Our dealers sell teaching robots to schools, clubs and hobbyists. They ask for a small six-legged walking robot with a claw at the front, sold both as a kit and ready built. Learners need legs that they can command joint by joint. They will write their own code for it over USB with the Arduino tools used in class, and also drive it from a handset.

It walks on desks in dry rooms, in short runs, and steps over pencils and rulers. Learners will stall it, drop plugs into the wrong place and take it apart again, so a dealer must be able to replace any motor from a small stock of spares. A learner must be able to cut the power to every motor at once, whatever their code is doing.

It has to use the battery and handset receiver that dealers already stock. The battery is a two-cell lithium pack, 7.4 V and 1000 mAh, 34 x 62 x 13 mm and 52 g, with an XT30 main plug and a JST XH balance plug. The receiver measures 24 x 9 x 19 mm and has six wires.

This is a middle-priced product: cost matters, but not ahead of repair.

| Need | Target or limit |
|---|---|
| Yearly volume | 300 |
| Powered axes | 19: three in each leg, one in the claw |
| Size, standing | at most 280 x 280 x 100 mm |
| Mass with battery | at most 650 g |
| Load carried in the claw | 30 g |
| Width that the claw can grip | 30 mm |
| Obstacle that it walks over | 15 mm high |
| Battery change | no tools |
| Motor stop | one press from above, independent of the code |
| Kit building and repair | cross-head screwdrivers |

## Design

## What nineteen motors may weigh

Each axis needs a motor, a reducer and a position sensor, and a dealer wants one spare for all. That points to hobby servos. Standard-size ones weigh about 45 g, so nineteen come to some 850 g, over the whole limit. Micro servos weigh 12.1 g, 230 g in all. Mine gives 0.2 N m at stall, and I allow half of that, 0.1 N m, in steady work.

The worst steady load comes when the robot walks on three feet and a middle leg stands alone on its side. With a 495 g robot, the 52 g pack and the 30 g load, that foot carries about 40% of the weight: 0.577 kg x 9.81 x 0.40 = 2.3 N. At the end of a stride it stands 43 mm from the lift axis, which asks 2.3 x 0.043 = 0.099 N m. At the brief's 650 g it would be about 0.115 N m, so I hold the robot to 550 g.

## Where the hips go

The simple layout has three hips in a straight row on each side, 30 mm from the centre line. The lone middle leg would then take 44% of the weight and need 0.107 N m, which is too much. I set the middle hips at 50 mm and leave the front and rear ones at 30 mm, 104 mm apart along the body. The robot stands 250 x 245 mm, inside the 280 mm limit.

The bottom plate is 22.5 mm above the table. The lowest screw heads, under the jaws, are at 22.4 - 1 - 1.3 = 20.1 mm. The walk lifts each foot 18 mm.

## Flat plates or shaped parts

| Frame | For | Against at 300 a year |
|---|---|---|
| Moulded plastic | few screws | a mould for every shape |
| Bent sheet | fewer standoffs | bend angles add error at every joint |
| Flat plates on standoffs | no tooling, easy spares | many screws |

I take flat 1 mm 6061-T6 plates. Twelve shapes make 46 plates a robot. They are drawn so that one blank serves a left or a right leg when turned over. The height comes from standoffs and servos.

## A hip held at both ends

A servo fixed in the body, with the leg hung on its horn, is the easy answer. But 2.3 N at 60 mm from the swing axis is 0.138 N m of tipping. The servo's 4 mm output journal would have to react that with about 35 N at each end.

So the servo travels with the leg. Its horn is screwed to the bottom plate, and a 2 x 7 x 3 mm flanged bearing in the top plate steadies the cage above. The two supports are 35 mm apart, so each takes only 4 N. The stack of horn, cage and bearing sets the body plates 42.3 mm apart.

If a foot slips while the leg swings, at a friction of 0.5, the swing servo needs 2.3 x 0.5 x 0.06 = 0.07 N m.

## The lift servo as part of the cage

The lift servo stands upright between the two hip plates, with its ears through 12.1 x 1.7 mm slots. Three posts of 22.4 mm draw the plates onto its 22.5 mm case, so it needs no screws of its own. Its axis is 17.8 mm out, which leaves 1.3 mm between its upper ear and the top plate's 10.5 mm lobe.

The thigh is two plates with both horns between them, 41.8 mm from axis to axis. It has no bearing on the far side. The shin folds back beside it, so the foot is only about 10 mm off the servo's journal sideways: 2.3 x 0.010 = 0.023 N m, or 6 N over the 4 mm journal. I accept that.

The knee servo lies in the notches of two shin plates 6 mm apart. One ear is clamped by a 4.4 mm spacer. The other end stands between a hook and a cheek, 12.1 mm apart. The foot is nearly under the knee, so the knee carries little.

## One servo for two jaws

Meshing gear teeth on the jaws would move them equally, but fine teeth cut in 1 mm sheet wear and catch. Instead, two bowed links run from opposite holes of one horn, at 7.5 mm radius. The price is that the jaws turn through unequal angles, about 13° and 16°.

At 0.1 N m, each link carries about 0.05 / 0.007 = 7 N. The link's pull passes at least 21 mm from the jaw's pivot and the tip is 86 mm out, so the tips press with at least 7 x 21 / 86 = 1.7 N. Holding 30 g at a friction of 0.3 takes 0.5 N.

Each jaw's two plates straddle the bottom plate and turn on a pin below and a sleeve above. With 0.04 mm of play over 6.4 mm of height, the tip can sag 86 x 0.04 / 6.4 = 0.5 mm.

## Power, stop and leads

Feeding 6 V servos straight from the pack would give them 8.4 V when it is full. One converter for all would have to carry 19 x 0.8 = 15.2 A. I use two 6 V, 8 A converters: ten servos on one (8.0 A stalled) and nine on the other (7.2 A). The pack then gives up to about 14 A at 7.4 V, but 14 x 7.4 / 6.8 = 15.2 A at the 6.8 V that the converters still run on. That is over the XT30's 15 A, so their current limits must be set lower.

A single 60.4 x 71 mm board carries the converters, 24 servo channels and a socketed Arduino Nano. A latching button under the top plate's rear window switches the converters' enable pins directly.

The leads run in above the board. One tie holds those of the claw and the two front swing servos, and one more holds each rear leg's three. The front swing leads cross to the opposite header.

Cable ties would have to be cut before any of these nine servos could be changed. So the ties are hook-and-loop, 4 mm wide and 0.8 mm thick, slit from the battery's strap. The rear ones stand 12.5 mm from the centre line, round leads 1.1 mm thick. The power button reaches out to 9.4 mm, which leaves 12.5 - 0.55 - 0.8 - 9.4 = 1.75 mm beside it. On the USB plug's side the tie's ends overlap, and its face is at 12.5 - 0.55 - 1.6 = 10.35 mm. A plug that passes the button reaches 8.4 mm at most, so about 2 mm stays free there.

## Pieces

| Pieces | Material | Process |
|---|---|---|
| 12 kinds of plate and link | aluminium 6061-T6, 1 mm | laser-cut; bearing, pivot and link seats reamed, clinch holes drilled |
| Jaw and crank bushes, pivot pins and sleeves | brass C360 | turned, nickel plated |
| Battery pad, board guard | self-adhesive foam | laser-cut |
| Controller board | FR4, four layers | etched and soldered |
| Standoffs, M2 screws, bearings, servos, horns, Nano | bought | standoffs of odd length ordered cut to size |

Reaming is kept to the holes where something turns, is pressed in or must be centred. Apart from the drilled clinch holes, the rest stay as the laser leaves them.

## Building it and opening it again

1. Horns go on the bottom plate, then the jaws, claw servo, battery and board.
2. Each leg is built by itself, set on its horn and fixed by one screw from below.
3. Leads are plugged in and tied.
4. The top plate goes on with its bearings. Each bearing's inner ring stands on a standoff clinched into the cage, so nothing loose lies under the lid.

To change the pack, the user opens two hook-and-loop straps, unplugs it, swings the rear legs forward and slides it out backward.

## Check against the brief

| Target | Verdict |
|---|---|
| 19 axes | met: 6 x 3 + 1 |
| 280 x 280 x 100 mm | met: 250 x 245 x 87 mm |
| 650 g | met: 495 + 52 = 547 g |
| 30 g load | to be tested: the grip is ample, but the worst leg needs about 0.099 of the 0.1 N m allowed, too thin a margin for an estimated share of the weight; it must be worked out from the weighed parts, and the middle hips moved out if it is higher |
| 30 mm grip | met at the tips, about 39 mm; the teeth further in open only 24 mm |
| 15 mm obstacle | to be tested: 20 mm under the body, but the foot is at its full 18 mm only in the middle of a step, so the walk must raise it before swinging it forward |
| Battery change | met, no tools |
| Motor stop | met: one press shuts off both servo converters, without the processor |
| Screwdrivers | met: all screws are cross-head, and the three lead ties open by hand; kits need their bearings and clinched standoffs pressed in beforehand |
| Middle price | not costed: to be priced at 300 a year before release |
| Stocked battery and receiver, USB | both fit at the brief's sizes, with XT30, six-way and USB sockets; the handset code is still to be written |
| Any motor from few spares | met: one servo and one horn for all 19 |
| Stalling | not shown: the slip clutch guards the gears, but the maker must say how long the motor bears 0.8 A |

Weak spots that stay open:

- The worst leg has almost no torque in reserve, so added weight will overload it unless as much is saved elsewhere.
- With every servo working at 0.35 A the pack gives about 6 A, so it lasts some 10 minutes; dealers must say if that is enough.
- The servos have no brakes, and the legs sag when power is cut, so the manual must warn fingers off the underside.
- The servo headers aren't keyed. A plug turned round leaves that servo dead until it is turned back. One pin across, it puts 6 V on the signal or ground wire, so the headers need keyed shrouds.
- The centre of mass is estimated at 4 mm ahead of the middle feet. These must step forward before both front legs can rise; this is to be tested.

design.py (build123d, millimetres) builds the pieces and their assembly, and ends with product, the parts list, where each made piece names the folder of its shop programs. Part 1 of 2:

FILE: design.py
"""Mini hexapod with a claw: 19 micro servos in a frame of flat aluminium plates and brass standoffs.

The claw points to -y and the robot's left is +x. Plates are drawn about their middle plane,
so that one blank serves a left or a right leg when it is turned over.
"""
import math
from collections import defaultdict
from functools import cache

from build123d import *


# ---- Stock and fasteners
SHEET = 1.0
M2, M2_PITCH, M2_CLEAR = 2.0, 0.4, 2.2
M1_6, M1_6_PITCH = 1.6, 0.35
PILOT = 1.6  # for the 2 mm tapping screws
TAPPER_LENGTH, TAPPER_PITCH = 3.5, 0.6
PIVOT_SCREW, CRANK_SCREW = 6, 4
HEAD_D, HEAD_H = 3.5, 1.3  # JIS B 1111 M2 pan head
WASHER_D, WASHER_T = 5.0, 0.3  # ISO 7089 M2
POST_D, KNURL_ROOT, KNURL_TEETH = 3.2, 2.95, 16  # round M2 standoffs; lengths that aren't whole millimetres are ordered cut to size
POST_THREAD = 5.0  # depth at each end
CLINCH_D, CLINCH_L, CLINCH_HEAD = 3.2, 2.0, (4.0, 0.3)  # self-clinching standoff M2 x 2
BREAK, LEAD_IN = 0.1, 0.3  # edges and mouths of the turned pieces, and the tip of a spigot

# ---- Micro servo: z along the shaft from the back of the ears, x along the case
CASE_L, CASE_W, CASE_NEAR = 22.5, 12.0, 6.0
CASE_MID = CASE_L / 2 - CASE_NEAR
CASE_BOTTOM, CASE_TOP, TOWER_TOP = -16.0, 6.1, 10.6
CASE_SEAMS = (-12.0, -3.0)
CASE_SCREWS, CASE_SCREW_D, CASE_SCREW_L = (19.8, 9.3), 1.1, 17.0
TOWER_D, HUMP_D, HUMP_X = 11.6, 5.6, 6.2
EAR_L, EAR_T, EAR_PITCH, EAR_HOLE = 32.0, 1.6, 28.0, 2.1
EAR_NEAR, EAR_FAR = CASE_MID - EAR_PITCH / 2, CASE_MID + EAR_PITCH / 2
COVER_DIMPLE_X, COVER_LINE_X = 11.5, 10.2
LEAD_Z, LEAD_WAY = -14.0, (3.8, 1.15)  # the lead's outlet, and the room that the folded lead takes beyond the case's end
SPLINE_D, SPLINE_ROOT, SPLINE_TEETH, SPLINE_TOP = 4.8, 4.3, 20, 13.9  # 20-tooth micro servo spline
JOURNAL, SHAFT_THREAD = 4.0, 4.5
HORN_D, HORN_T, HORN_FACE, HORN_PCD = 20.6, 1.2, 15.5, 15.0
HORN_BACK = HORN_FACE - HORN_T
HUB_D, HUB_START, HORN_SEAT = 6.8, 11.2, 15.1
SERVO_PLAY, SERVO_FIT = 0.3, 0.1  # in an opening where two screws hold the servo, and in a slot or notch that holds it itself
OPENING = (CASE_L + SERVO_PLAY, CASE_W + SERVO_PLAY)
SERVO_RATED, SERVO_STALL, SERVO_SPEED = 0.1, 0.2, 545  # N m (half of the stall, and the stall) and degrees a second at 6 V

# ---- Body
BELLY = 22.5  # under the bottom plate
DECK = BELLY + SHEET
FRONT_HIP, MID_HIP, REAR_HIP = (30.0, -52.0), (50.0, 0.0), (30.0, 52.0)
HIP_NEUTRAL = {FRONT_HIP: -45, MID_HIP: 0, REAR_HIP: 45}
LOBE_R, LOBE_RECESS_R, WAIST_R, WAIST_WEB = 10.5, 9.6, 19.5, 10.9
POST_AT, LUG_R = (31.1, 26.1), 2.6
BOARD_HOLE_AT, M25_CLEAR = (26.8, 21.6), 2.7
SPARE_D, SPARE_X, SPARE_YS, SPARE_END = 2.0, 16.6, (-21.4, 0.2, 33.6), 38.4
LONG_WINDOW = ((3.2, -13.5), (13.8, -18), (13.8, 18), (3.2, 13.5))
HEX_WINDOW = ((0, 18.8), (10, 22.5), (10, 33), (1.8, 36.3), (0, 35.4))
SIDE_WINDOW_X, REAR_WINDOW_X = 21.2, 18.0
EYE_AT, EYE_R = (8.7, -42.7), 4.4
BONE_Y, BONE_X, BONE_R = 44.9, 5.7, 1.9
TAIL_HOLE_Y, TAIL_HOLE_D, TAIL_Y = 51.7, 5.5, 58.3
NOSE_HOLE_Y = -47.2
BEARING_BORE, BEARING_D, BEARING_W, FLANGE_D, FLANGE_T = 2.0, 7.0, 3.0, 8.2, 0.6  # MF72ZZ
BEARING_SEAT = BEARING_D - 0.01  # N7

# ---- Hip cage: u outward from the swing axis, v toward the thigh
CAGE_SQUEEZE = 0.1  # the posts are shorter than the lift servo's case, so that the plates spring onto it
HIP_POST = CASE_L - CAGE_SQUEEZE
CAGE_FLOOR = DECK + HORN_FACE  # under the lower hip plate
CAGE_ROOF = CAGE_FLOOR + SHEET + HIP_POST  # under the upper hip plate
TOP = CAGE_ROOF + CLINCH_L + BEARING_W - FLANGE_T  # each bearing's inner ring stands on its hip's clinched standoff
BODY_POST = TOP - SHEET - DECK
LIFT_U, LIFT_Z = 17.8, CAGE_FLOOR + SHEET + CASE_NEAR - CAGE_SQUEEZE / 2
EAR_SLOT, DOG_BONE_R = (CASE_W + SERVO_FIT, EAR_T + SERVO_FIT), 0.35
CAGE_POSTS = ((0, -EAR_NEAR), (0, -EAR_FAR), (27.1, 0))
EAR_V = -EAR_T / 2  # the back of the lift and knee servos' ears
HIP_OUTLINE = ((-9, 10.7, 1), (10, 10.7, 10), (29.8, 4.9, 1), (29.8, -4.9, 1), (21, -5.9), -13.5, (10.3, -16), (9, -21.4, 1), (-9, -21.4, 1))

# ---- Thigh: from the lift axis, x along its straight upper edge
KNEE_AT = (40.6, 10.0)
THIGH = math.hypot(*KNEE_AT)
THIGH_CRANK = math.degrees(math.atan2(KNEE_AT[1], KNEE_AT[0]))
THIGH_END_R, THIGH_EDGE, THIGH_HEEL = 9.8, 5.0, (33, -5.8)
THIGH_SLOT_AT, THIGH_SLOT_L, SLOT_W = (20.9, -1.2), 13.8, 1.5
THIGH_BORE, FORK_EDGE = 7.0, 2.2

# ---- Shin: from the knee axis, x outward, y up
SHIN_GAP = 6.0
SHORT_SPACER = SHIN_GAP - EAR_T  # behind the knee servo's ear, and in the jaws
FOOT_AT, FOOT_R = (1.0, -55.5), 3.0
SHIN_SPACERS = ((12.8, 5.3), (7.5, -17.7), FOOT_AT)
SHIN_BACK = ((-6.3, 26, 0.5), (0, 26, 1), (1.5, 27.6, 1), (10.7, 27.6, 0.5), (16, 5, 6), (15.6, 0, 2), (14.2, -2, 2), (12, -12.8), (12.5, -13.6),
             (11.6, -19), (10.9, -19.8), (8.7, -40.4), (9.1, -41.2), (8.2, -46.5, 8))
CHEEK_X, SILL_Y, LINTEL_Y = (CASE_W + SERVO_FIT) / 2, -CASE_NEAR - SERVO_FIT / 2, CASE_L - CASE_NEAR + SERVO_FIT / 2  # the notch's faces on the knee servo
CHEEK_TOP, HOOK_X = -3.5, -8.0  # the case's lower end stands between a hook and a cheek
SHIN_FRONT = ((1.6, -48.5, 6), (3.3, -15.2, 1), (-2, -11.4, 4), (HOOK_X, -9, 1), (HOOK_X, CHEEK_TOP, 1.2), (-CHEEK_X, CHEEK_TOP, 0.5), (-CHEEK_X, SILL_Y, 0.3),
              (-LEAD_WAY[0] / 2, SILL_Y), (-LEAD_WAY[0] / 2, -CASE_NEAR - LEAD_WAY[1], 0.3), (LEAD_WAY[0] / 2, -CASE_NEAR - LEAD_WAY[1], 0.3), (LEAD_WAY[0] / 2, SILL_Y),
              (CHEEK_X, SILL_Y, 0.3), (CHEEK_X, CHEEK_TOP, 1), (9, 4.5, 6), (6.2, 17.8, 0.5), (2.4, 17.8, 0.5), (1.2, LINTEL_Y), (-1.2, LINTEL_Y),
              (-2.4, 17.8, 0.5), (-5.6, 17.8, 0.5), (-6.6, LINTEL_Y), (-9.1, LINTEL_Y, 0.6))
SHIN_SLOT = ((-4, 22.4), (0, 22.4), (2, 24), (7, 24))

# ---- Stance: hip, side, swing from square (rearward) and the shin's lean (foot outward)
STANCE = {"front left": (FRONT_HIP, 1, -42, 3.5), "middle left": (MID_HIP, 1, -1, 1), "rear left": (REAR_HIP, 1, 40, 8),
          "front right": (FRONT_HIP, -1, -51, -1), "middle right": (MID_HIP, -1, 0, -1), "rear right": (REAR_HIP, -1, 47, 7)}
SWING_RANGE, LIFT_RANGE, KNEE_RANGE = 45, 60, 60  # each way from the servo's centre
STRIDE, STEP_UP = 26, 18

# ---- Claw
CRANK_AT, CRANK_ANGLE = (0, -72.7), 10
CRANK_RANGE = (-19.2, 28)  # from the tips meeting to a lug half a millimetre from its front hip
CLAW_POST, CLAW_POST_YS, CLAW_SPACER = 16.4, (-45.5, -57.0), 8.0
CLAW_FLOOR = DECK + CLAW_POST  # under the plate that carries the servo
CLAW_W, CLAW_TIP_Y, CLAW_BASE_END, CLAW_CAP_END = 20.0, -100.3, -42.0, -61.3
CLAW_NICKS, CLAW_BASE_NICKS, NICK_R = (-84.0, -91.5), (-54.0, -64.5), 0.9
NOSE_W, NOSE_Y = 18.0, -60.8
JAW_PIVOT, JAW_GAP, JAW_PLAY = (8.7, -45.5), SHORT_SPACER, 0.1
JAW_FLOOR = BELLY - JAW_PLAY  # top of the lower jaw plates
JAW_PIN, JAW_LUG, JAW_TIP = (7.1, -26.2), (11.0, -19.3), (2.7, -86.2)  # from the pivot, x outward
JAW_ROOT_R, JAW_LUG_R, JAW_TIP_R = 4.3, 2.7, 3.0
JAW_INSIDE = ((2.8, -14.5, 4), (3.7, -18, 4), (3.3, -39.6, 0.5), (-2.4, -39.7, 0.5), (-2.4, -45.3, 0.5), (3.2, -46, 2), (4.2, -49.5, 3), (4, -56.8, 1), (2.8, -58.8, 1), (2.1, -71.6, 1), (-0.4, -74.3, 1))
JAW_OUTSIDE = ((11.6, -74.3, 10), (12.1, -60.6, 1), (10.7, -57.7, 1), (11.3, -38, 2), (9.9, -33.5, 2), (9.9, -22.6, 0.8))
JAW_RELIEF_AT, JAW_RELIEF_R = (13.2, -14.5), 2.3  # passes the front hip's horn screw
LINK, LINK_W, LINK_BOW, LINK_EYE_R, CRANK_EYE_R = 16.2, 5.4, 3.2, 3.4, 3.0
BUSH_D, BUSH_SEAT, BUSH_PLAY = 4.5, 3.5, 0.06
BUSH_NECK, CRANK_HEAD = SHEET + 2 * JAW_PLAY, 1.0
PIVOT_SEAT, PIVOT_PLAY = 5.5, 0.04  # both plates of a jaw turn on its pivot
PIVOT_D = PIVOT_SEAT - PIVOT_PLAY
PIVOT_HEAD, SPIGOT_D, SPIGOT_L = (8.0, 0.8), BUSH_SEAT - 0.03, 5.0
SLEEVE = JAW_FLOOR + JAW_GAP + SHEET + JAW_PLAY - DECK

# ---- Electrics
PCB_T, PCB_POST, PCB_POST_AF = 1.6, 18.0, 4.5
PCB_Z = DECK + PCB_POST
PCB_TOP = PCB_Z + PCB_T
PCB_W, PCB_L, PCB_TAIL_W, PCB_TAIL_Y, PCB_TAB_W, PCB_TAB_Y = 60.4, 50.0, 52.0, 43.0, 17.0, 46.0
PITCH, PIN, PIN_HOLE, PIN_TAIL = 2.54, 0.64, 1.0, 2.8  # 0.1 inch pin headers
GRIP = 0.02  # by which a contact is tighter than its pin
HEADER_X, CHANNELS, HEADER_H, PLUG_H = 24.8, 12, 2.5, 14.0  # twelve channels a side
NANO_X, NANO_Y = -2.5, -1.7  # off centre, so that its USB plug passes the power switch
NANO_ROWS, NANO_PINS, NANO_SIZE, SOCKET_H = 15.24, 15, (17.8, 43.2), 5.0  # Arduino Nano
NANO_Z = PCB_TOP + SOCKET_H + HEADER_H
XT30_AT, XT30_PITCH, XT30_L, XT30_SIZE, XT30_HOLE = (0.0, 33.5), 5.0, 13.1, (10.2, 5.2), 1.9  # XT30PW, midway between the rear hips
XT30_PEG_AT, XT30_PEG_HOLE, CUP = (5.5, 10.0), 1.0, 1.5  # its two anchor pegs, and the depth of the plug's solder cups
SWITCH_AT, SWITCH_BODY, SWITCH_PITCH, SWITCH_HOLE = (6.4, 26.5), 7.0, (2.0, 5.0), 0.9  # 7 x 7 latching push switch, pressed from above through the rear window
BUTTON_D, BUTTON_SUNK, BUTTON_TRAVEL, STEM = 6.0, 1.0, 2.5, (3.0, 2.0)  # its cap ends just under the top face
PH_AT, PH_PINS, PH_PITCH, PH_HOLE = (-15.0, -16.0), 6, 2.0, 0.75  # JST PH
XH_AT, XH_PINS, XH_PITCH, XH_SIZE = (-8.0, 51.0), 3, 2.5, (9.8, 7.5, 4.1)  # the battery's balance plug, JST XH
PAD_T, GUARD_T = 1.0, 3.0
BATTERY, BATTERY_Y = (34.0, 62.0, 13.0), 5.0
RECEIVER, RECEIVER_Y = (24.0, 9.0, 19.0), -31.5
STRAP_W, STRAP_T, STRAP_YS = 8.0, 0.8, (-11.0, 24.0)
CORE_D, POWER_CORE_D = 1.1, 2.2
TIE_Y, TIE_DEPTH, TIE_W, TIE_LAP = -24.5, 5.0, STRAP_W / 2, 8.0  # hook-and-loop, slit from the battery's strap
REAR_TIE_AT, REAR_TIE_DEPTH = (12.5, 24.0), 7.5  # holds a rear leg's leads on edge, clear of the power button and of the USB plug's way
LOOM = 3 * CORE_D + 0.1  # from lead to lead under the tie

X, Y, Z = Vector(1, 0, 0), Vector(0, 1, 0), Vector(0, 0, 1)
ON_BASE = (Align.CENTER, Align.CENTER, Align.MIN)


# ======== Plane geometry
def turned(point, angle):
    c, s = math.cos(math.radians(angle)), math.sin(math.radians(angle))
    return point[0] * c - point[1] * s, point[0] * s + point[1] * c


def polar(centre, radius, angle):
    x, y = turned((radius, 0), angle)
    return centre[0] + x, centre[1] + y


def bearing(a, b):
    return math.degrees(math.atan2(b[1] - a[1], b[0] - a[0]))


def meet(a, ra, b, rb, side):
    """The point ra from a and rb from b: left of the way from a to b for side 1, right for -1."""
    d = math.dist(a, b)
    return polar(a, ra, bearing(a, b) + side * math.degrees(math.acos((ra * ra + d * d - rb * rb) / (2 * ra * d))))


def tangent(centre, radius, point, side):
    """Where a line from the point touches the circle."""
    return polar(centre, radius, bearing(centre, point) + side * math.degrees(math.acos(radius / math.dist(centre, point))))


def both_sides(*points):
    return [(s * x, y) for x, y in points for s in ((1, -1) if x else (1,))]


def four_corners(point):
    return both_sides(point, (point[0], -point[1]))


def outline(*nodes):
    """A face from corners (x, y) or (x, y, corner radius). A number between two corners is an arc's radius, positive if it turns left."""
    corners = [(k, n) for k, n in enumerate(nodes) if isinstance(n, tuple)]
    with BuildSketch(mode=Mode.PRIVATE) as sketch:
        with BuildLine():
            for (k, a), (_, b) in zip(corners, corners[1:] + corners[:1]):
                after = nodes[(k + 1) % len(nodes)]
                if isinstance(after, tuple):
                    Line(a[:2], b[:2])
                else:
                    RadiusArc(a[:2], b[:2], -after)
        make_face()
        for _, corner in corners:
            if len(corner) == 3:
                fillet(sketch.vertices().sort_by_distance((*corner[:2], 0))[0], corner[2])
    face = sketch.face()
    return face if face.normal_at().Z > 0 else -face


def star(tip_d, root_d, teeth):
    return outline(*(polar((0, 0), (root_d if k % 2 else tip_d) / 2, k * 180 / teeth) for k in range(2 * teeth)))


def holes(diameter, points):
    """Through holes in the part that is being built."""
    with Locations(*points):
        Hole(diameter / 2)


def horn_holes(centre, angle):
    return [polar(centre, HORN_PCD / 2, angle + k) for k in (0, 180)]


# ======== Body plates
WAIST = meet(FRONT_HIP, LOBE_R + WAIST_R, MID_HIP, LOBE_R + WAIST_R, -1)
REAR_WAIST = (WAIST[0], -WAIST[1])
HIPS = both_sides(*HIP_NEUTRAL)


def body_blank():
    """The outline, windows and holes that the two body plates share."""
    on_lobe = lambda hip, waist: polar(hip, LOBE_R, bearing(hip, waist))
    web = WAIST_R + WAIST_WEB
    with BuildSketch(mode=Mode.PRIVATE) as blank:
        add(outline((0, -54), 11, (5, -52.8), (6.3, -53.4, 0.5), (14, -49.4, 4), (18.6, -51.8, 3), polar(FRONT_HIP, LOBE_R, 205), LOBE_R,
                    polar(FRONT_HIP, LOBE_R, -50), polar(FRONT_HIP, LOBE_RECESS_R, -47), LOBE_RECESS_R, polar(FRONT_HIP, LOBE_RECESS_R, 19),
                    polar(FRONT_HIP, LOBE_R, 22), LOBE_R, on_lobe(FRONT_HIP, WAIST), -WAIST_R, on_lobe(MID_HIP, WAIST), LOBE_R,
                    polar(MID_HIP, LOBE_R, 0), LOBE_R, on_lobe(MID_HIP, REAR_WAIST), -WAIST_R, on_lobe(REAR_HIP, REAR_WAIST), LOBE_R,
                    polar(REAR_HIP, LOBE_R, 60), LOBE_R, polar(REAR_HIP, LOBE_R, 155), (18.2, 53.4, 2), (13.2, 51.2, 3), (8, TAIL_Y, 1), (0, TAIL_Y)))
        with Locations(POST_AT, (POST_AT[0], -POST_AT[1])):
            Circle(LUG_R)
        add(outline(*((x, y, 0.4) for x, y in LONG_WINDOW)), mode=Mode.SUBTRACT)
        for end in (1, -1):
            add(outline(*((x, end * y) for x, y in HEX_WINDOW)), mode=Mode.SUBTRACT)
        add(outline((SIDE_WINDOW_X, -18.6), polar(WAIST, web, 158), -web, polar(WAIST, web, 122), (34.3, 4.7, 0.4), (27.3, 10.7, 0.4), (SIDE_WINDOW_X, 5.5, 0.4)), mode=Mode.SUBTRACT)
        add(outline((REAR_WINDOW_X, 14.3, 0.4), polar(REAR_WAIST, web, 211), -web, polar(REAR_WAIST, web, 181.5), (REAR_WINDOW_X, 29.3, 0.4)), mode=Mode.SUBTRACT)
        mirror(about=Plane.YZ)
        # bone-shaped slot and round hole in the tail
        right, left = (BONE_X, BONE_Y), (-BONE_X, BONE_Y)
        add(outline(polar(right, BONE_R, -115), BONE_R, polar(right, BONE_R, 0), BONE_R, polar(right, BONE_R, 115), -16, polar(left, BONE_R, 65), BONE_R,
                    polar(left, BONE_R, 180), BONE_R, polar(left, BONE_R, -65), -16), mode=Mode.SUBTRACT)
        with Locations((0, TAIL_HOLE_Y)):
            Circle(TAIL_HOLE_D / 2, mode=Mode.SUBTRACT)
        with Locations(*both_sides(*((SPARE_X, y) for y in SPARE_YS), (0, SPARE_END), (0, -SPARE_END))):
            Circle(SPARE_D / 2, mode=Mode.SUBTRACT)
        with Locations(*four_corners(POST_AT)):
            Circle(M2_CLEAR / 2, mode=Mode.SUBTRACT)
        with Locations(*four_corners(BOARD_HOLE_AT)):
            Circle(M25_CLEAR / 2, mode=Mode.SUBTRACT)
    return blank.sketch


LOBE_HOLES = both_sides(*(p for hip, angle in HIP_NEUTRAL.items() for p in horn_holes(hip, angle + 90)))


@cache
def make_top_plate():
    with BuildPart() as plate:
        extrude(body_blank(), SHEET / 2, both=True)
        with BuildSketch():  # crescent eyes
            add(outline(polar(EYE_AT, EYE_R, 76), EYE_R, polar(EYE_AT, EYE_R, 180), EYE_R, polar(EYE_AT, EYE_R, -76), polar(EYE_AT, EYE_R - 0.8, -73), -3.5,
                        polar(EYE_AT, EYE_R - 1.8, 180), -3.5, polar(EYE_AT, EYE_R - 0.8, 73)))
            mirror(about=Plane.YZ)
        extrude(amount=SHEET, both=True, mode=Mode.SUBTRACT)
        holes(BEARING_SEAT, HIPS)  # seats for MF72ZZ
        holes(PILOT, LOBE_HOLES)
        holes(M25_CLEAR, [(0, NOSE_HOLE_Y)])
    return plate.part


@cache
def make_bottom_plate():
    with BuildPart() as plate:
        extrude(body_blank(), SHEET / 2, both=True)  # windows as in the top plate
        extrude(outline((-NOSE_W / 2, NOSE_HOLE_Y), (-NOSE_W / 2, NOSE_Y, 5), (NOSE_W / 2, NOSE_Y, 5), (NOSE_W / 2, NOSE_HOLE_Y)), SHEET / 2, both=True)
        holes(WASHER_D, HIPS)  # for the horns' centre screws
        holes(M2_CLEAR, LOBE_HOLES + [(0, y) for y in CLAW_POST_YS])
        holes(BUSH_SEAT, both_sides(JAW_PIVOT))
    return plate.part


# ======== Leg plates
def servo_opening():
    """For a micro servo whose shaft is at the origin and whose case runs toward -y. A keyhole out to the near ear's screw lets the folded lead through."""
    with BuildSketch(mode=Mode.PRIVATE) as opening:
        with Locations((0, -CASE_MID)):
            Rectangle(OPENING[1], OPENING[0])
        with Locations((0, CASE_NEAR)):
            Rectangle(LEAD_WAY[0], 2 * LEAD_WAY[1])
            Rectangle(PILOT, -2 * (EAR_NEAR + CASE_NEAR))
    return opening.sketch


def hip_blank():
    with BuildSketch(mode=Mode.PRIVATE) as blank:
        add(outline(*HIP_OUTLINE))
        with Locations((LIFT_U, 0)):  # slot for the lift servo's ear, relieved at its four corners
            Rectangle(*EAR_SLOT, mode=Mode.SUBTRACT)
            with GridLocations(*EAR_SLOT, 2, 2):
                Circle(DOG_BONE_R, mode=Mode.SUBTRACT)
        with Locations(*CAGE_POSTS):
            Circle(M2_CLEAR / 2, mode=Mode.SUBTRACT)
        with Locations((-4.8, 8.5)):
            Circle(PILOT / 2, mode=Mode.SUBTRACT)
    return blank.sketch


@cache
def make_upper_hip_plate():
    with BuildPart() as plate:
        extrude(hip_blank(), SHEET / 2, both=True)
        holes(CLINCH_D, [(0, 0)])  # for the idle pivot's standoff
    return plate.part


@cache
def make_lower_hip_plate():
    with BuildPart() as plate:
        extrude(hip_blank(), SHEET / 2, both=True)
        extrude(servo_opening(), SHEET, both=True, mode=Mode.SUBTRACT)
    return plate.part


THIGH_ENDS = ((0, 0), KNEE_AT)
OUTER_SCREWS = [p for end in THIGH_ENDS for p in horn_holes(end, 90)]
INNER_SCREWS = [p for end in THIGH_ENDS for p in horn_holes(end, 0)]


def thigh_blank():
    r, hip = THIGH_END_R, (0, 0)
    with BuildSketch(mode=Mode.PRIVATE) as blank:
        add(outline(tangent(hip, r, THIGH_HEEL, -1), (*THIGH_HEEL, 6), tangent(KNEE_AT, r, THIGH_HEEL, 1), r, polar(KNEE_AT, r, 60), r, polar(KNEE_AT, r, 180),
                    (KNEE_AT[0] - r, THIGH_EDGE, 0.8), (math.sqrt(r * r - THIGH_EDGE ** 2), THIGH_EDGE, 4), r, polar(hip, r, 150), r))
        with Locations(THIGH_SLOT_AT):
            SlotOverall(THIGH_SLOT_L, SLOT_W, mode=Mode.SUBTRACT)
    return blank.sketch


@cache
def make_outer_thigh_plate():
    with BuildPart() as plate:
        extrude(thigh_blank(), SHEET / 2, both=True)
        holes(THIGH_BORE, THIGH_ENDS)
        holes(M2_CLEAR, OUTER_SCREWS)
        holes(PILOT, INNER_SCREWS)
    return plate.part


@cache
def make_inner_thigh_plate():
    with BuildPart() as plate:
        extrude(thigh_blank(), SHEET / 2, both=True)
        with BuildSketch():  # each end is open over a quarter of the horn
            with Locations((-FORK_EDGE, FORK_EDGE)):
                Rectangle(THIGH_END_R, THIGH_END_R, align=(Align.MAX, Align.MIN))
            with Locations((KNEE_AT[0] + FORK_EDGE, KNEE_AT[1] + FORK_EDGE)):
                Rectangle(THIGH_END_R, THIGH_END_R, align=Align.MIN)
        extrude(amount=SHEET, both=True, mode=Mode.SUBTRACT)
        holes(THIGH_BORE, THIGH_ENDS)
        holes(M2_CLEAR, INNER_SCREWS)
        holes(PILOT, OUTER_SCREWS)
    return plate.part


@cache
def make_shin_plate():
    foot = (tangent(FOOT_AT, FOOT_R, SHIN_BACK[-1][:2], -1), -FOOT_R, polar(FOOT_AT, FOOT_R, -110), -FOOT_R, tangent(FOOT_AT, FOOT_R, SHIN_FRONT[0][:2], 1))
    with BuildPart() as plate:
        extrude(outline(*SHIN_BACK, *foot, *SHIN_FRONT), SHEET / 2, both=True)
        with BuildSketch():  # stepped slot
            for a, b in zip(SHIN_SLOT, SHIN_SLOT[1:]):
                SlotCenterPoint(((a[0] + b[0]) / 2, (a[1] + b[1]) / 2), b, SLOT_W)
        extrude(amount=SHEET, both=True, mode=Mode.SUBTRACT)
        holes(M2_CLEAR, [(0, EAR_FAR), *SHIN_SPACERS])
        holes(PILOT, [(0, EAR_NEAR)])  # left empty: hook, sill and cheek hold the servo's lower end
    return plate.part


# ======== Claw plates
CLAW_EARS = [(0, CRANK_AT[1] - x) for x in (EAR_NEAR, EAR_FAR)]


def claw_blank(end, end_r, nicks):
    w = CLAW_W / 2
    with BuildSketch(mode=Mode.PRIVATE) as blank:
        add(outline((-w, end, end_r), (-w, CLAW_TIP_Y + w), w, (-3, CLAW_TIP_Y + 0.5), (-2.4, CLAW_TIP_Y + 1), -9, (2.4, CLAW_TIP_Y + 1), (3, CLAW_TIP_Y + 0.5), w,
                    (w, CLAW_TIP_Y + w), (w, end, end_r)))
        with Locations(*both_sides(*((w + 0.4, y) for y in nicks))):
            Circle(NICK_R, mode=Mode.SUBTRACT)
        with Locations(CRANK_AT):
            add(servo_opening(), mode=Mode.SUBTRACT)
        with Locations(*CLAW_EARS):
            Circle(M2_CLEAR / 2, mode=Mode.SUBTRACT)
    return blank.sketch


@cache
def make_claw_base_plate():
    with BuildPart() as plate:
        extrude(claw_blank(CLAW_BASE_END, 6, CLAW_NICKS + CLAW_BASE_NICKS), SHEET / 2, both=True)
        holes(M2_CLEAR, [(0, y) for y in CLAW_POST_YS])
    return plate.part


@cache
def make_claw_cap_plate():
    with BuildPart() as plate:
        extrude(claw_blank(CLAW_CAP_END, 7, CLAW_NICKS), SHEET / 2, both=True)
    return plate.part


def jaw_blank():
    root = (0, 0)
    return outline(polar(root, JAW_ROOT_R, 28), JAW_ROOT_R, polar(root, JAW_ROOT_R, 120), JAW_ROOT_R, tangent(root, JAW_ROOT_R, JAW_INSIDE[0][:2], -1), *JAW_INSIDE,
                   tangent(JAW_TIP, JAW_TIP_R, JAW_INSIDE[-1][:2], 1), JAW_TIP_R, tangent(JAW_TIP, JAW_TIP_R, JAW_OUTSIDE[0][:2], -1), *JAW_OUTSIDE,
                   polar(JAW_LUG, JAW_LUG_R, -80), JAW_LUG_R, polar(JAW_LUG, JAW_LUG_R, 28))


@cache
def make_upper_jaw_plate():
    with BuildPart() as plate:
        extrude(jaw_blank(), SHEET / 2, both=True)
        holes(M2_CLEAR, [JAW_PIN, JAW_LUG, JAW_TIP])
        holes(PIVOT_SEAT, [(0, 0)])  # turns on the pivot's sleeve
    return plate.part


@cache
def make_lower_jaw_plate():
    with BuildPart() as plate:
        extrude(jaw_blank(), SHEET / 2, both=True)
        holes(2 * JAW_RELIEF_R, [JAW_RELIEF_AT])
        holes(M2_CLEAR, [JAW_PIN, JAW_LUG, JAW_TIP])
        holes(PIVOT_SEAT, [(0, 0)])  # turns on the pivot's pin
    return plate.part


@cache
def make_claw_link():
    """Bowed round the horn's hub, from the crank bush at the origin to the jaw's bush."""
    with BuildPart() as link:
        with BuildSketch():
            with BuildLine(mode=Mode.PRIVATE) as middle:
                ThreePointArc((0, 0), (LINK / 2, -LINK_BOW), (LINK, 0))
            SlotArc(middle.edge(), LINK_W)
            Circle(CRANK_EYE_R)
            with Locations((LINK, 0)):
                Circle(LINK_EYE_R)
        extrude(amount=SHEET / 2, both=True)
        holes(BUSH_SEAT, [(0, 0), (LINK, 0)])
    return link.part


# ======== Turned pieces, standing on z = 0
def bush(length, thread):
    """Tapped through; a link turns on the neck at its upper end."""
    with BuildPart() as piece:
        Cylinder(BUSH_D / 2, length - BUSH_NECK, align=ON_BASE)
        Cylinder((BUSH_SEAT - BUSH_PLAY) / 2, length, align=ON_BASE)
        Hole(thread / 2)
        ends = piece.edges().filter_by(GeomType.CIRCLE).group_by(Axis.Z)
        chamfer(ends[0] + ends[-1], BREAK)
    return piece.part


@cache
def make_jaw_bush():
    """Screwed between a jaw's plates."""
    return bush(JAW_GAP, M2)


@cache
def make_crank_bush():
    """Screwed neck down onto the claw's horn, through one of the horn's own holes."""
    return bush(BUSH_NECK + CRANK_HEAD, M1_6)


@cache
def make_pivot_pin():
    """The lower jaw plate turns on its neck and lies on its head. The spigot goes up through the bottom plate and centres the sleeve."""
    head_d, head_t = PIVOT_HEAD
    with BuildPart() as pin:
        Cylinder(head_d / 2, head_t, align=ON_BASE)
        Cylinder(PIVOT_D / 2, head_t + BUSH_NECK, align=ON_BASE)
        Cylinder(SPIGOT_D / 2, head_t + BUSH_NECK + SPIGOT_L, align=ON_BASE)
        chamfer(pin.edges().filter_by(GeomType.CIRCLE).sort_by(Axis.Z)[-1], LEAD_IN)
        Hole(M2 / 2)
        ends = pin.edges().filter_by(GeomType.CIRCLE).group_by(Axis.Z)
        chamfer(ends[0] + ends[-1].sort_by(SortBy.RADIUS)[:1], BREAK)
    return pin.part


@cache
def make_pivot_sleeve():
    """The pivot's screw clamps it, the bottom plate and the pin together. The upper jaw plate turns on it."""
    with BuildPart() as sleeve:
        Cylinder(PIVOT_D / 2, SLEEVE, align=ON_BASE)
        Hole(BUSH_SEAT / 2)
        chamfer(sleeve.edges().filter_by(GeomType.CIRCLE), BREAK)
    return sleeve.part


# ======== Self-adhesive foam: a pad under battery and receiver, and a guard over the board's pins
PAD = (BATTERY[0] + 2, BATTERY_Y + BATTERY[1] / 2 + 1 - RECEIVER_Y + RECEIVER[1] / 2)
PAD_Y = RECEIVER_Y - RECEIVER[1] / 2 + PAD[1] / 2
GUARD = (PAD[0], PCB_L / 2 + PCB_TAIL_Y - 2)
GUARD_Y = (PCB_TAIL_Y - PCB_L / 2) / 2


def foam(size, thickness):
    with BuildPart() as sheet:
        with BuildSketch():
            RectangleRounded(*size, 2)
        extrude(amount=thickness / 2, both=True)
    return sheet.part


@cache
def make_pad():
    return foam(PAD, PAD_T)


@cache
def make_guard():
    return foam(GUARD, GUARD_T)


# ======== Controller board
def row(count, pitch):
    return [(k - (count - 1) / 2) * pitch for k in range(count)]


HEADER_PINS = [(x, y) for x in row(3, PITCH) for y in row(CHANNELS, PITCH)]
NANO_ROW = [(0, y) for y in row(NANO_PINS, PITCH)]
PH_ROW = [(0, y) for y in row(PH_PINS, PH_PITCH)]
XT30_PINS, XT30_PEGS = [(x, 0) for x in row(2, XT30_PITCH)], both_sides(XT30_PEG_AT)
SWITCH_PINS = [(x, y) for y in row(2, SWITCH_PITCH[1]) for x in row(3, SWITCH_PITCH[0])]


@cache
def make_controller_board():
    w, l, tail, tab = PCB_W / 2, PCB_L / 2, PCB_TAIL_W / 2, PCB_TAB_W / 2
    half = ((w, -l, 3), (w, l, 3), (tail, l, 1), (tail, PCB_TAIL_Y, 4), (tab, PCB_TAIL_Y, 1), (tab, PCB_TAB_Y, 1))
    with BuildPart() as board:
        extrude(outline(*half, *((-x, y, r) for x, y, r in half[::-1])), PCB_T)
        holes(M25_CLEAR, four_corners(BOARD_HOLE_AT))
        holes(PIN_HOLE, both_sides(*((HEADER_X + x, y) for x, y in HEADER_PINS)) + [(NANO_X + x, NANO_Y + y) for x in row(2, NANO_ROWS) for _, y in NANO_ROW])
        for hole, centre, points in ((PH_HOLE, PH_AT, PH_ROW), (XT30_HOLE, XT30_AT, XT30_PINS), (XT30_PEG_HOLE, XT30_AT, XT30_PEGS), (SWITCH_HOLE, SWITCH_AT, SWITCH_PINS)):
            holes(hole, [(centre[0] + x, centre[1] + y) for x, y in points])
    return board.part


# ======== Bought pieces
def cross_recess(top, size, depth):
    with Locations((0, 0, top)):
        for angle in (0, 90):
            Box(size, size / 4, 2 * depth, rotation=(0, 0, angle), mode=Mode.SUBTRACT)


@cache
def make_servo_case():
    with BuildPart() as case:
        with BuildSketch(Plane.XY.offset(CASE_BOTTOM)), Locations((CASE_MID, 0)):
            RectangleRounded(CASE_L, CASE_W, 0.6)
        extrude(amount=CASE_TOP - CASE_BOTTOM)
        with Locations((CASE_L - CASE_NEAR, 0, CASE_TOP)):  # bevel on the gear cover
            Box(1.6, CASE_W, 1.6, rotation=(0, 45, 0), mode=Mode.SUBTRACT)
        for z in CASE_SEAMS:
            with BuildSketch(Plane.XY.offset(z)), Locations((CASE_MID, 0)):
                Rectangle(CASE_L, CASE_W)
                RectangleRounded(CASE_L - 0.3, CASE_W - 0.3, 0.5, mode=Mode.SUBTRACT)
            extrude(amount=0.2, mode=Mode.SUBTRACT)
        with BuildSketch(), Locations((CASE_MID, 0)):  # ears with slotted holes
            RectangleRounded(EAR_L, CASE_W, 1)
            with GridLocations(EAR_PITCH, 0, 2, 1):
                Circle(EAR_HOLE / 2, mode=Mode.SUBTRACT)
            with GridLocations(EAR_L, 0, 2, 1):
                Rectangle(EAR_L - EAR_PITCH, 1.1, mode=Mode.SUBTRACT)
        extrude(amount=EAR_T)
        with BuildSketch(Plane.XY.offset(CASE_TOP)):  # gear tower
            Circle(TOWER_D / 2)
            SlotCenterPoint((HUMP_X / 2, 0), (HUMP_X, 0), HUMP_D)
        extrude(amount=TOWER_TOP - CASE_TOP)
        with Locations((0, 0, TOWER_TOP)):
            Hole(SPLINE_D / 2 + 0.03, JOURNAL)
        with Locations((COVER_DIMPLE_X, 0, CASE_TOP), (CASE_MID, 0, CASE_BOTTOM)):  # moulding dimples
            Cylinder(0.8, 0.5, mode=Mode.SUBTRACT)
        with Locations((COVER_LINE_X, 0, CASE_TOP)):  # line across the gear cover
            Box(0.25, CASE_W - 2, 0.3, mode=Mode.SUBTRACT)
        with Locations((CASE_MID, 0, CASE_BOTTOM)), GridLocations(*CASE_SCREWS, 2, 2):  # pockets for the four case screws
            Cylinder(1.05, 0.8, align=ON_BASE, mode=Mode.SUBTRACT)
            Cylinder(CASE_SCREW_D / 2, CASE_SCREW_L + 1.5, align=ON_BASE, mode=Mode.SUBTRACT)
        with Locations((-CASE_NEAR, 0, LEAD_Z)):  # lead outlet
            Box(1, 7, 1.6, mode=Mode.SUBTRACT)
    return case.part


@cache
def make_case_screw():
    with BuildPart() as screw:
        Cylinder(1.0, 0.8, align=ON_BASE)
        with Locations((0, 0, -CASE_SCREW_L)):
            Cylinder(CASE_SCREW_D / 2, CASE_SCREW_L, align=ON_BASE)
        cross_recess(0.8, 1.2, 0.4)
    return screw.part


@cache
def make_servo_output():
    with BuildPart() as shaft:
        with Locations((0, 0, TOWER_TOP - JOURNAL)):
            Cylinder(SPLINE_D / 2, JOURNAL + 0.3, align=ON_BASE)
        with BuildSketch(Plane.XY.offset(TOWER_TOP)):
            add(star(SPLINE_D, SPLINE_ROOT, SPLINE_TEETH))
        extrude(amount=SPLINE_TOP - TOWER_TOP)
        with Locations((0, 0, SPLINE_TOP)):
            Hole(M2 / 2, SHAFT_THREAD)
    return shaft.part


@cache
def make_horn():
    with BuildPart() as disc:
        with BuildSketch(Plane.XZ):
            add(outline((M2_CLEAR / 2, HUB_START + 1.6), (SPLINE_D / 2 + 0.3, HUB_START), (HUB_D / 2, HUB_START, 0.3), (HUB_D / 2, HORN_BACK), (HORN_D / 2, HORN_BACK, 0.3), (HORN_D / 2, HORN_FACE, 0.3),
                        (2.4, HORN_FACE), (2.4, HORN_SEAT), (M2_CLEAR / 2, HORN_SEAT)))
        revolve(axis=Axis.Z)
        extrude(star(SPLINE_D + 0.02, SPLINE_ROOT + 0.02, SPLINE_TEETH), SPLINE_TOP, mode=Mode.SUBTRACT)
        holes(PILOT, horn_holes((0, 0), -45) + horn_holes((0, 0), 45))
        holes(0.9, [polar((0, 0), 8.9, a) for a in (-19, 19)])  # index holes
    return disc.part


def standoff(length, through):
    """Straight-knurled, and tapped M2 through or at both ends."""
    with BuildPart() as piece:
        extrude(star(POST_D, KNURL_ROOT, KNURL_TEETH), length)
        for end in (0, length):
            with Locations((0, 0, end)):
                Cylinder(M2 / 2, 2 * (length if through else POST_THREAD), mode=Mode.SUBTRACT)
    return piece.part


@cache
def make_post(length):
    return standoff(length, False)


@cache
def make_spacer(length):
    return standoff(length, True)


def pan_screw(length, d=M2, head=(HEAD_D, HEAD_H), tip=(0.25, 0.25)):
    with BuildPart() as screw:
        with BuildSketch(Plane.XZ):
            add(outline((0, -length), (d / 2 - tip[0], -length), (d / 2, tip[1] - length), (d / 2, 0), (head[0] / 2, 0), (head[0] / 2, head[1], 0.65 * head[1]), (0, head[1])))
        revolve(axis=Axis.Z)
        cross_recess(head[1], d, 0.4 * d)
    return screw.part


@cache
def make_screw(length):
    return pan_screw(length)


@cache
def make_tapping_screw():
    return pan_screw(TAPPER_LENGTH, tip=(0.3, 0.3))


@cache
def make_board_screw():
    return pan_screw(8, 2.5, (5.0, 2.1))  # ISO 7045 M2.5


@cache
def make_crank_screw():
    return pan_screw(CRANK_SCREW, M1_6, (3.2, HEAD_H), (0.2, 0.2))  # ISO 7045 M1.6


@cache
def make_pivot_screw():
    """With a captive washer; z = 0 is under the washer."""
    with BuildPart() as screw:
        with Locations((0, 0, WASHER_T)):
            add(pan_screw(PIVOT_SCREW))
        Cylinder(WASHER_D / 2, WASHER_T, align=ON_BASE)
    return screw.part


@cache
def make_clinch_standoff():
    """z = 0 is the sheet's underside."""
    head_d, head_t = CLINCH_HEAD
    with BuildPart() as standoff:
        Cylinder(CLINCH_D / 2, CLINCH_L, align=ON_BASE)
        chamfer(standoff.edges().sort_by(Axis.Z)[-1], BREAK)
        with Locations((0, 0, -head_t)):  # clinching sinks the head into the sheet; drawn under it
            Cylinder(head_d / 2, head_t, align=ON_BASE)
        Hole(M2 / 2)
    return standoff.part


@cache
def make_bearing_outer():
    """MF72ZZ with its shields; z = 0 is under the flange."""
    low = FLANGE_T - BEARING_W
    with BuildPart() as ring:
        with BuildSketch(Plane.XZ):
            add(outline((1.85, low + 0.15), (2.9, low + 0.15), (2.9, low), (BEARING_D / 2, low, 0.15), (BEARING_D / 2, 0), (FLANGE_D / 2, 0), (FLANGE_D / 2, FLANGE_T, 0.15),
                        (2.9, FLANGE_T), (2.9, FLANGE_T - 0.15), (1.85, FLANGE_T - 0.15)))
        revolve(axis=Axis.Z)
    return ring.part


@cache
def make_bearing_inner():
    with BuildPart() as ring:
        with Locations((0, 0, FLANGE_T - BEARING_W)):
            Cylinder(1.8, BEARING_W, align=ON_BASE)
        Hole(BEARING_BORE / 2)
    return ring.part


@cache
def make_board_post():
    with BuildPart() as standoff:
        with BuildSketch():
            RegularPolygon(PCB_POST_AF / 2, 6, major_radius=False)
        extrude(amount=PCB_POST)
        Hole(2.5 / 2)
    return standoff.part


def pins(points, low, high, size=PIN):
    with Locations(*((x, y, low) for x, y in points)):
        Box(size, size, high - low, align=ON_BASE)


def sockets(points, low, high, size=PIN - GRIP):
    with Locations(*((x, y, low) for x, y in points)):
        Box(size, size, high - low, align=ON_BASE, mode=Mode.SUBTRACT)


@cache
def make_servo_header():
    with BuildPart() as header:
        Box(3 * PITCH, CHANNELS * PITCH, HEADER_H, align=ON_BASE)
        pins(HEADER_PINS, -PIN_TAIL, HEADER_H + 6)
    return header.part


@cache
def make_servo_plug():
    """JR three-way plug; two bevelled corners mark its way round."""
    with BuildPart() as plug:
        Box(3 * PITCH, PITCH - 0.06, PLUG_H, align=ON_BASE)
        chamfer(plug.edges().filter_by(Axis.Z).group_by(Axis.Y)[0], 0.6)
        sockets([(x, 0) for x in row(3, PITCH)], 0, 7)
        sockets([(x, 0) for x in row(3, PITCH)], PLUG_H - 1, PLUG_H, 1.4)
    return plug.part


@cache
def make_nano_socket():
    with BuildPart() as strip:
        Box(PITCH, NANO_PINS * PITCH, SOCKET_H, align=ON_BASE)
        pins(NANO_ROW, -PIN_TAIL, 0)
        sockets(NANO_ROW, SOCKET_H - 4.2, SOCKET_H)
    return strip.part


@cache
def make_nano():
    with BuildPart() as nano:
        Box(*NANO_SIZE, PCB_T, align=ON_BASE)
        with Locations(*((x, 0, -HEADER_H) for x in row(2, NANO_ROWS))):
            Box(PITCH, NANO_PINS * PITCH, HEADER_H, align=ON_BASE)
        pins([(x, y) for x in row(2, NANO_ROWS) for _, y in NANO_ROW], -HEADER_H - 4, PCB_T + 0.8)
        with Locations((0, 5, PCB_T)):  # processor
            Box(7, 7, 1, rotation=(0, 0, 45), align=ON_BASE)
        with Locations((0, -5, PCB_T)):  # reset button
            Box(6, 3.5, 2, align=ON_BASE)
    return nano.part


@cache
def make_usb_socket():
    with BuildPart() as shell:  # USB mini-B
        Box(7.7, 9.2, 3.9, align=ON_BASE)
        with Locations((0, 2, 0.4)):
            Box(6.9, 7, 3.1, align=ON_BASE, mode=Mode.SUBTRACT)
    return shell.part


@cache
def make_battery_socket():
    w, h = XT30_SIZE
    with BuildPart() as socket:
        with Locations((0, (XT30_L - 2) / 2, 0)):
            Box(w, XT30_L + 2, h, align=ON_BASE)
        with Locations((0, XT30_L, h / 2)):
            Box(w - 1.6, 12, h - 1.6, mode=Mode.SUBTRACT)
        with Locations(*((x, y, -PIN_TAIL) for x, y in XT30_PINS)):
            Cylinder(0.85, PIN_TAIL, align=ON_BASE)
        with Locations(*XT30_PEGS):
            Box(1.2, 2, 1.5, align=ON_BASE)
        pins(XT30_PEGS, -PIN_TAIL, 0, 0.4)
    return socket.part


@cache
def make_battery_plug():
    w, h = XT30_SIZE
    with BuildPart() as plug:
        with Locations((0, XT30_L + 3, h / 2)):
            Box(w, 6, h)
        with Locations((0, XT30_L, h / 2)):
            Box(w - 1.6 + GRIP, 11.6, h - 1.6 + GRIP)
        with Locations(*((x, XT30_L + 6, h / 2) for x, _ in XT30_PINS)):  # solder cups
            Cylinder(POWER_CORE_D / 2 + 0.1, 2 * CUP, rotation=(90, 0, 0), mode=Mode.SUBTRACT)
    return plug.part


@cache
def make_balance_plug():
    """JST XH three-way plug, lying flat, with its wires toward -y."""
    w, l, h = XH_SIZE
    with BuildPart() as plug:
        Box(w, l, h, align=ON_BASE)
        with Locations(*((x, y, h / 2) for x in row(XH_PINS, XH_PITCH) for y in row(2, l))):
            Box(1.4, 2, 1.4, mode=Mode.SUBTRACT)
    return plug.part


@cache
def make_power_switch():
    with BuildPart() as switch:
        Box(SWITCH_BODY, SWITCH_BODY, SWITCH_BODY, align=ON_BASE)
        pins(SWITCH_PINS, -PIN_TAIL, 0, 0.5)
    return switch.part


@cache
def make_power_button():
    """The switch's stem with its long cap."""
    top = TOP - BUTTON_SUNK - PCB_TOP - SWITCH_BODY
    with BuildPart() as button:
        Box(*STEM, BUTTON_TRAVEL, align=ON_BASE)
        with Locations((0, 0, BUTTON_TRAVEL)):
            Cylinder(BUTTON_D / 2, top - BUTTON_TRAVEL, align=ON_BASE)
        fillet(button.edges().sort_by(Axis.Z)[-1], 0.8)
    return button.part


@cache
def make_receiver_socket():
    with BuildPart() as socket:
        Box(4.5, 13.9, 6, align=ON_BASE)
        with Locations((0, 0, 1.5)):
            Box(3.3, 12.7, 5, align=ON_BASE, mode=Mode.SUBTRACT)
        pins(PH_ROW, -PIN_TAIL, 0, 0.5)
    return socket.part


@cache
def make_receiver_plug():
    with BuildPart() as plug:
        with Locations((0, 0, 1.5)):
            Box(3.3 + GRIP, 12.7 + GRIP, 4.5, align=ON_BASE)
        with Locations((0, 0, 6)):
            Box(4.5, 13.9, 2, align=ON_BASE)
    return plug.part


@cache
def make_battery():
    with BuildPart() as pack:
        Box(*BATTERY, align=ON_BASE)
        fillet(pack.edges(), 2)
    return pack.part


@cache
def make_receiver():
    with BuildPart() as box:
        Box(*RECEIVER, align=ON_BASE)
        fillet(box.edges(), 1)
    return box.part


@cache
def make_strap(window_x):
    """Over the battery, down through two windows of the bottom plate and across its underside, where it opens."""
    # its ends overlap and hook together; drawn as one closed loop
    w, top = BATTERY[0] / 2, SHEET + PAD_T + BATTERY[2]
    with BuildPart() as strap:
        with BuildSketch(Plane.XZ):
            for grow, mode in ((STRAP_T, Mode.ADD), (0, Mode.SUBTRACT)):
                half = ((window_x + grow, -grow), (window_x + grow, SHEET + PAD_T + grow / 2), (w + grow, top / 2 + grow / 2), (w + grow, top + grow, 2 + grow))
                add(outline(*half, *((-p[0], *p[1:]) for p in half[::-1])), mode=mode)
        extrude(amount=STRAP_W / 2, both=True)
    return strap.part


@cache
def make_cable_tie():
    """Round three leads that lie side by side. It opens by hand."""
    with BuildPart() as tie:
        with BuildSketch(Plane.YZ):
            SlotOverall(3 * LOOM + 2 * STRAP_T, CORE_D + 2 * STRAP_T)
            with Locations((0, CORE_D / 2 + STRAP_T)):  # its ends overlap here
                Rectangle(TIE_LAP, 2 * STRAP_T)
            SlotOverall(3 * LOOM, CORE_D, mode=Mode.SUBTRACT)
        extrude(amount=TIE_W / 2, both=True)
    return tie.part


# ======== Where each copy stands
PLACES, BODIES = defaultdict(list), defaultdict(list, body=[])
JOINS, JOINTS, LOOPS, DRIVES, CABLES = [], [], [], [], []


def at(origin, z=Z, x=None):
    return Plane(origin, x_dir=x, z_dir=z).location


def flat(origin, x, y):
    """A plate's place, from the ways of its own x and y."""
    return at(origin, x.cross(y), x)


def level(point, z):
    return Vector(point[0], point[1], z)


def way(angle):
    return Vector(*turned((1, 0), angle))


def copy(piece, body, place):
    PLACES[piece].append(place)
    BODIES[body].append(name := f"{piece}-{len(PLACES[piece])}")
    return name


def put(copies, side=None, travel=12):
    """A step of the assembly: the copies come from that side."""
    return {"put": [copies] if isinstance(copies, str) else copies} | ({"from": side, "travel": travel} if side is not None else {})


def screw_in(piece, body, seats, side):
    return put([copy(piece, body, at(seat, side)) for seat in seats], side)


def group(name, steps, side, travel):
    return [{"group": name, "steps": steps}, put("@" + name, side, travel)]

def servo(joint, on, moves, case_on, place, horn_place, span, axis):
    """A servo and the joint that it drives. Gives the copies of the bought unit."""
    case = copy("Servo case", case_on, place)
    output = copy("Servo output", moves if case_on == on else on, horn_place)
    heads = [copy("Servo case screw", case_on, place * Pos(CASE_MID + x, y, CASE_BOTTOM + 0.8) * Rot(180, 0, 0)) for x in row(2, CASE_SCREWS[0]) for y in row(2, CASE_SCREWS[1])]
    JOINTS.append({"name": joint, "type": "hinge", "on": on, "moves": moves, "at": (place * Pos(0, 0, TOWER_TOP)).position, "axis": axis, "range": [round(a, 1) for a in span]})
    DRIVES.append({"joint": joint, "by": [case, output], "rated": SERVO_RATED, "peak": SERVO_STALL, "speed": SERVO_SPEED})
    return [case, output, *heads]


class Leg:
    """One leg's frames in the stance. u points outward, v to the side that carries the thigh."""

    def __init__(self, name):
        self.name = name
        self.station, self.side, self.swing, self.lean = STANCE[name]
        self.hip, self.thigh, self.shin = (f"{name} {link}" for link in ("hip", "thigh", "shin"))
        self.origin = Vector(self.side * self.station[0], self.station[1])
        self.u, self.v = self.ways(self.swing)
        self.rise = math.degrees(math.asin((FOOT_R - turned(FOOT_AT, self.lean)[1] - LIFT_Z) / THIGH))  # sets the foot on the floor
        self.knee = polar((LIFT_U, LIFT_Z), THIGH, self.rise)
        self.along, self.across = self.upright(self.rise - THIGH_CRANK)
        self.out, self.up = self.upright(self.lean)

    def ways(self, swing):
        c, s = turned((1, 0), swing)
        return Vector(self.side * c, s), Vector(self.side * s, -c)

    def upright(self, angle):
        c, s = turned((1, 0), angle)
        return self.u * c + Z * s, Z * c - self.u * s

    def on_hip(self, u, v, z):
        return self.origin + self.u * u + self.v * v + Z * z

    def on_thigh(self, point, v):
        return self.on_hip(LIFT_U, v, LIFT_Z) + self.along * point[0] + self.across * point[1]

    def on_shin(self, point, v):
        return self.on_hip(self.knee[0], v, self.knee[1]) + self.out * point[0] + self.up * point[1]

    def swing_horn(self):
        return at(self.on_hip(0, 0, CAGE_FLOOR), -Z, self.ways(HIP_NEUTRAL[self.station] + 135)[0])

    def thigh_horn(self, end):
        return at(self.on_thigh(end, EAR_V), self.v, self.across + self.along * (1 if end == KNEE_AT else -1))

    def pose(self, back=0, up=0):
        """The joint angles that take the foot so far rearward and up from its stance."""
        offset, lift = EAR_V + EAR_T - SHIN_GAP / 2, (LIFT_U, LIFT_Z)
        foot = self.on_shin(FOOT_AT, offset) - self.origin + Vector(0, back, up)
        target = (math.sqrt(foot.X ** 2 + foot.Y ** 2 - offset ** 2), foot.Z)
        swing = math.degrees(math.atan2(foot.Y, self.side * foot.X) + math.atan2(offset, target[0]))
        knee = meet(lift, THIGH, target, math.hypot(*FOOT_AT), 1)
        rise, lean = bearing(lift, knee) - self.rise, bearing(knee, target) - bearing((0, 0), FOOT_AT) - self.lean
        return self.angles(self.swing - swing, rise, lean - rise)

    def angles(self, swing, lift, knee):
        return {f"{self.name} {joint}": round(angle, 1) + 0.0 for joint, angle in (("swing", swing), ("lift", lift), ("knee", knee))}

    def hip_steps(self):
        hip, off = self.hip, self.swing - HIP_NEUTRAL[self.station]
        swing = servo(f"{self.name} swing", "body", hip, hip, at(self.on_hip(0, 0, CAGE_FLOOR), -Z, -self.v), self.swing_horn(),
                      (off - SWING_RANGE, off + SWING_RANGE), Z * -self.side)
        lift = servo(f"{self.name} lift", hip, self.thigh, hip, at(self.on_hip(LIFT_U, EAR_V, LIFT_Z), self.v, Z), self.thigh_horn((0, 0)),
                     (THIGH_CRANK - self.rise - LIFT_RANGE, THIGH_CRANK - self.rise + LIFT_RANGE), self.u.cross(Z))
        floor, roof = (copy(piece, hip, flat(self.on_hip(0, 0, z + SHEET / 2), self.u, self.v)) for piece, z in (("Lower hip plate", CAGE_FLOOR), ("Upper hip plate", CAGE_ROOF)))
        pivot = copy("Clinch standoff", hip, at(self.on_hip(0, 0, CAGE_ROOF)))
        JOINS.append([pivot, roof, "press"])  # clinched: the sheet flows into a groove under the head
        return [put(floor),
                put(swing, -Z, 20),
                put([copy("Hip post", hip, at(self.on_hip(*p, CAGE_FLOOR + SHEET), Z, self.u)) for p in CAGE_POSTS], Z),
                screw_in("Screw M2x6", hip, [self.on_hip(*p, CAGE_FLOOR - EAR_T) for p in CAGE_POSTS[:2]], -Z),
                screw_in("Screw M2x4", hip, [self.on_hip(*CAGE_POSTS[2], CAGE_FLOOR)], -Z),
                put(lift, Z, 35),
                *group(f"{hip} roof", [put(roof), put(pivot, -Z)], Z, 12),
                screw_in("Screw M2x4", hip, [self.on_hip(*p, CAGE_ROOF + SHEET) for p in CAGE_POSTS], Z)]

    def thigh_steps(self):
        """The two horns lie between the two plates."""
        thigh, back, face = self.thigh, EAR_V + HORN_BACK, EAR_V + HORN_FACE
        return [put(copy("Inner thigh plate", thigh, flat(self.on_thigh((0, 0), back - SHEET / 2), self.along, self.across))),
                put([copy("Horn", thigh, self.thigh_horn(end)) for end in THIGH_ENDS], self.v),
                put(copy("Outer thigh plate", thigh, flat(self.on_thigh((0, 0), face + SHEET / 2), self.along, self.across)), self.v),
                screw_in("Tapping screw", thigh, [self.on_thigh(p, face + SHEET) for p in OUTER_SCREWS], self.v),
                screw_in("Tapping screw", thigh, [self.on_thigh(p, back - SHEET) for p in INNER_SCREWS], -self.v)]

    def shin_steps(self):
        shin, front, ear = self.shin, EAR_V + EAR_T, (0, EAR_FAR)
        rear, off = front - SHIN_GAP, self.rise - self.lean  # at the servo's centre the shin is square to the thigh
        knee = servo(f"{self.name} knee", self.thigh, shin, shin, at(self.on_shin((0, 0), EAR_V), self.v, self.up), self.thigh_horn(KNEE_AT),
                     (off - KNEE_RANGE, off + KNEE_RANGE), self.u.cross(Z))
        return [put(copy("Shin plate", shin, flat(self.on_shin((0, 0), front + SHEET / 2), self.out, self.up))),
                put(knee, -self.v, 20),
                put([copy("Short spacer", shin, at(self.on_shin(ear, rear), self.v)), *(copy("Shin spacer", shin, at(self.on_shin(p, rear), self.v)) for p in SHIN_SPACERS)], -self.v, 20),
                screw_in("Screw M2x4.5", shin, [self.on_shin(ear, front + SHEET)], self.v),
                screw_in("Screw M2x4", shin, [self.on_shin(p, front + SHEET) for p in SHIN_SPACERS], self.v),
                put(copy("Shin plate", shin, flat(self.on_shin((0, 0), rear - SHEET / 2), self.out, self.up)), -self.v, 20),
                screw_in("Screw M2x3", shin, [self.on_shin(p, rear - SHEET) for p in (ear, *SHIN_SPACERS)], -self.v)]

    def steps(self):
        lift_seat, knee_seat = (self.on_thigh(end, EAR_V + HORN_SEAT) for end in THIGH_ENDS)
        return [*self.hip_steps(),
                *group(self.thigh, self.thigh_steps(), self.v, 12), screw_in("Screw M2x4", self.thigh, [lift_seat], self.v),
                *group(self.shin, self.shin_steps(), -self.v, 12), screw_in("Screw M2x4", self.thigh, [knee_seat], self.v)]


LEGS = [Leg(name) for name in STANCE]
CLAW_SERVO = at(level(CRANK_AT, CLAW_FLOOR), -Z, -Y)
CLAW_HORN = at(level(CRANK_AT, CLAW_FLOOR), -Z, way(CRANK_ANGLE + 45))
LINK_Z = CLAW_FLOOR - HORN_BACK + JAW_PLAY + SHEET / 2
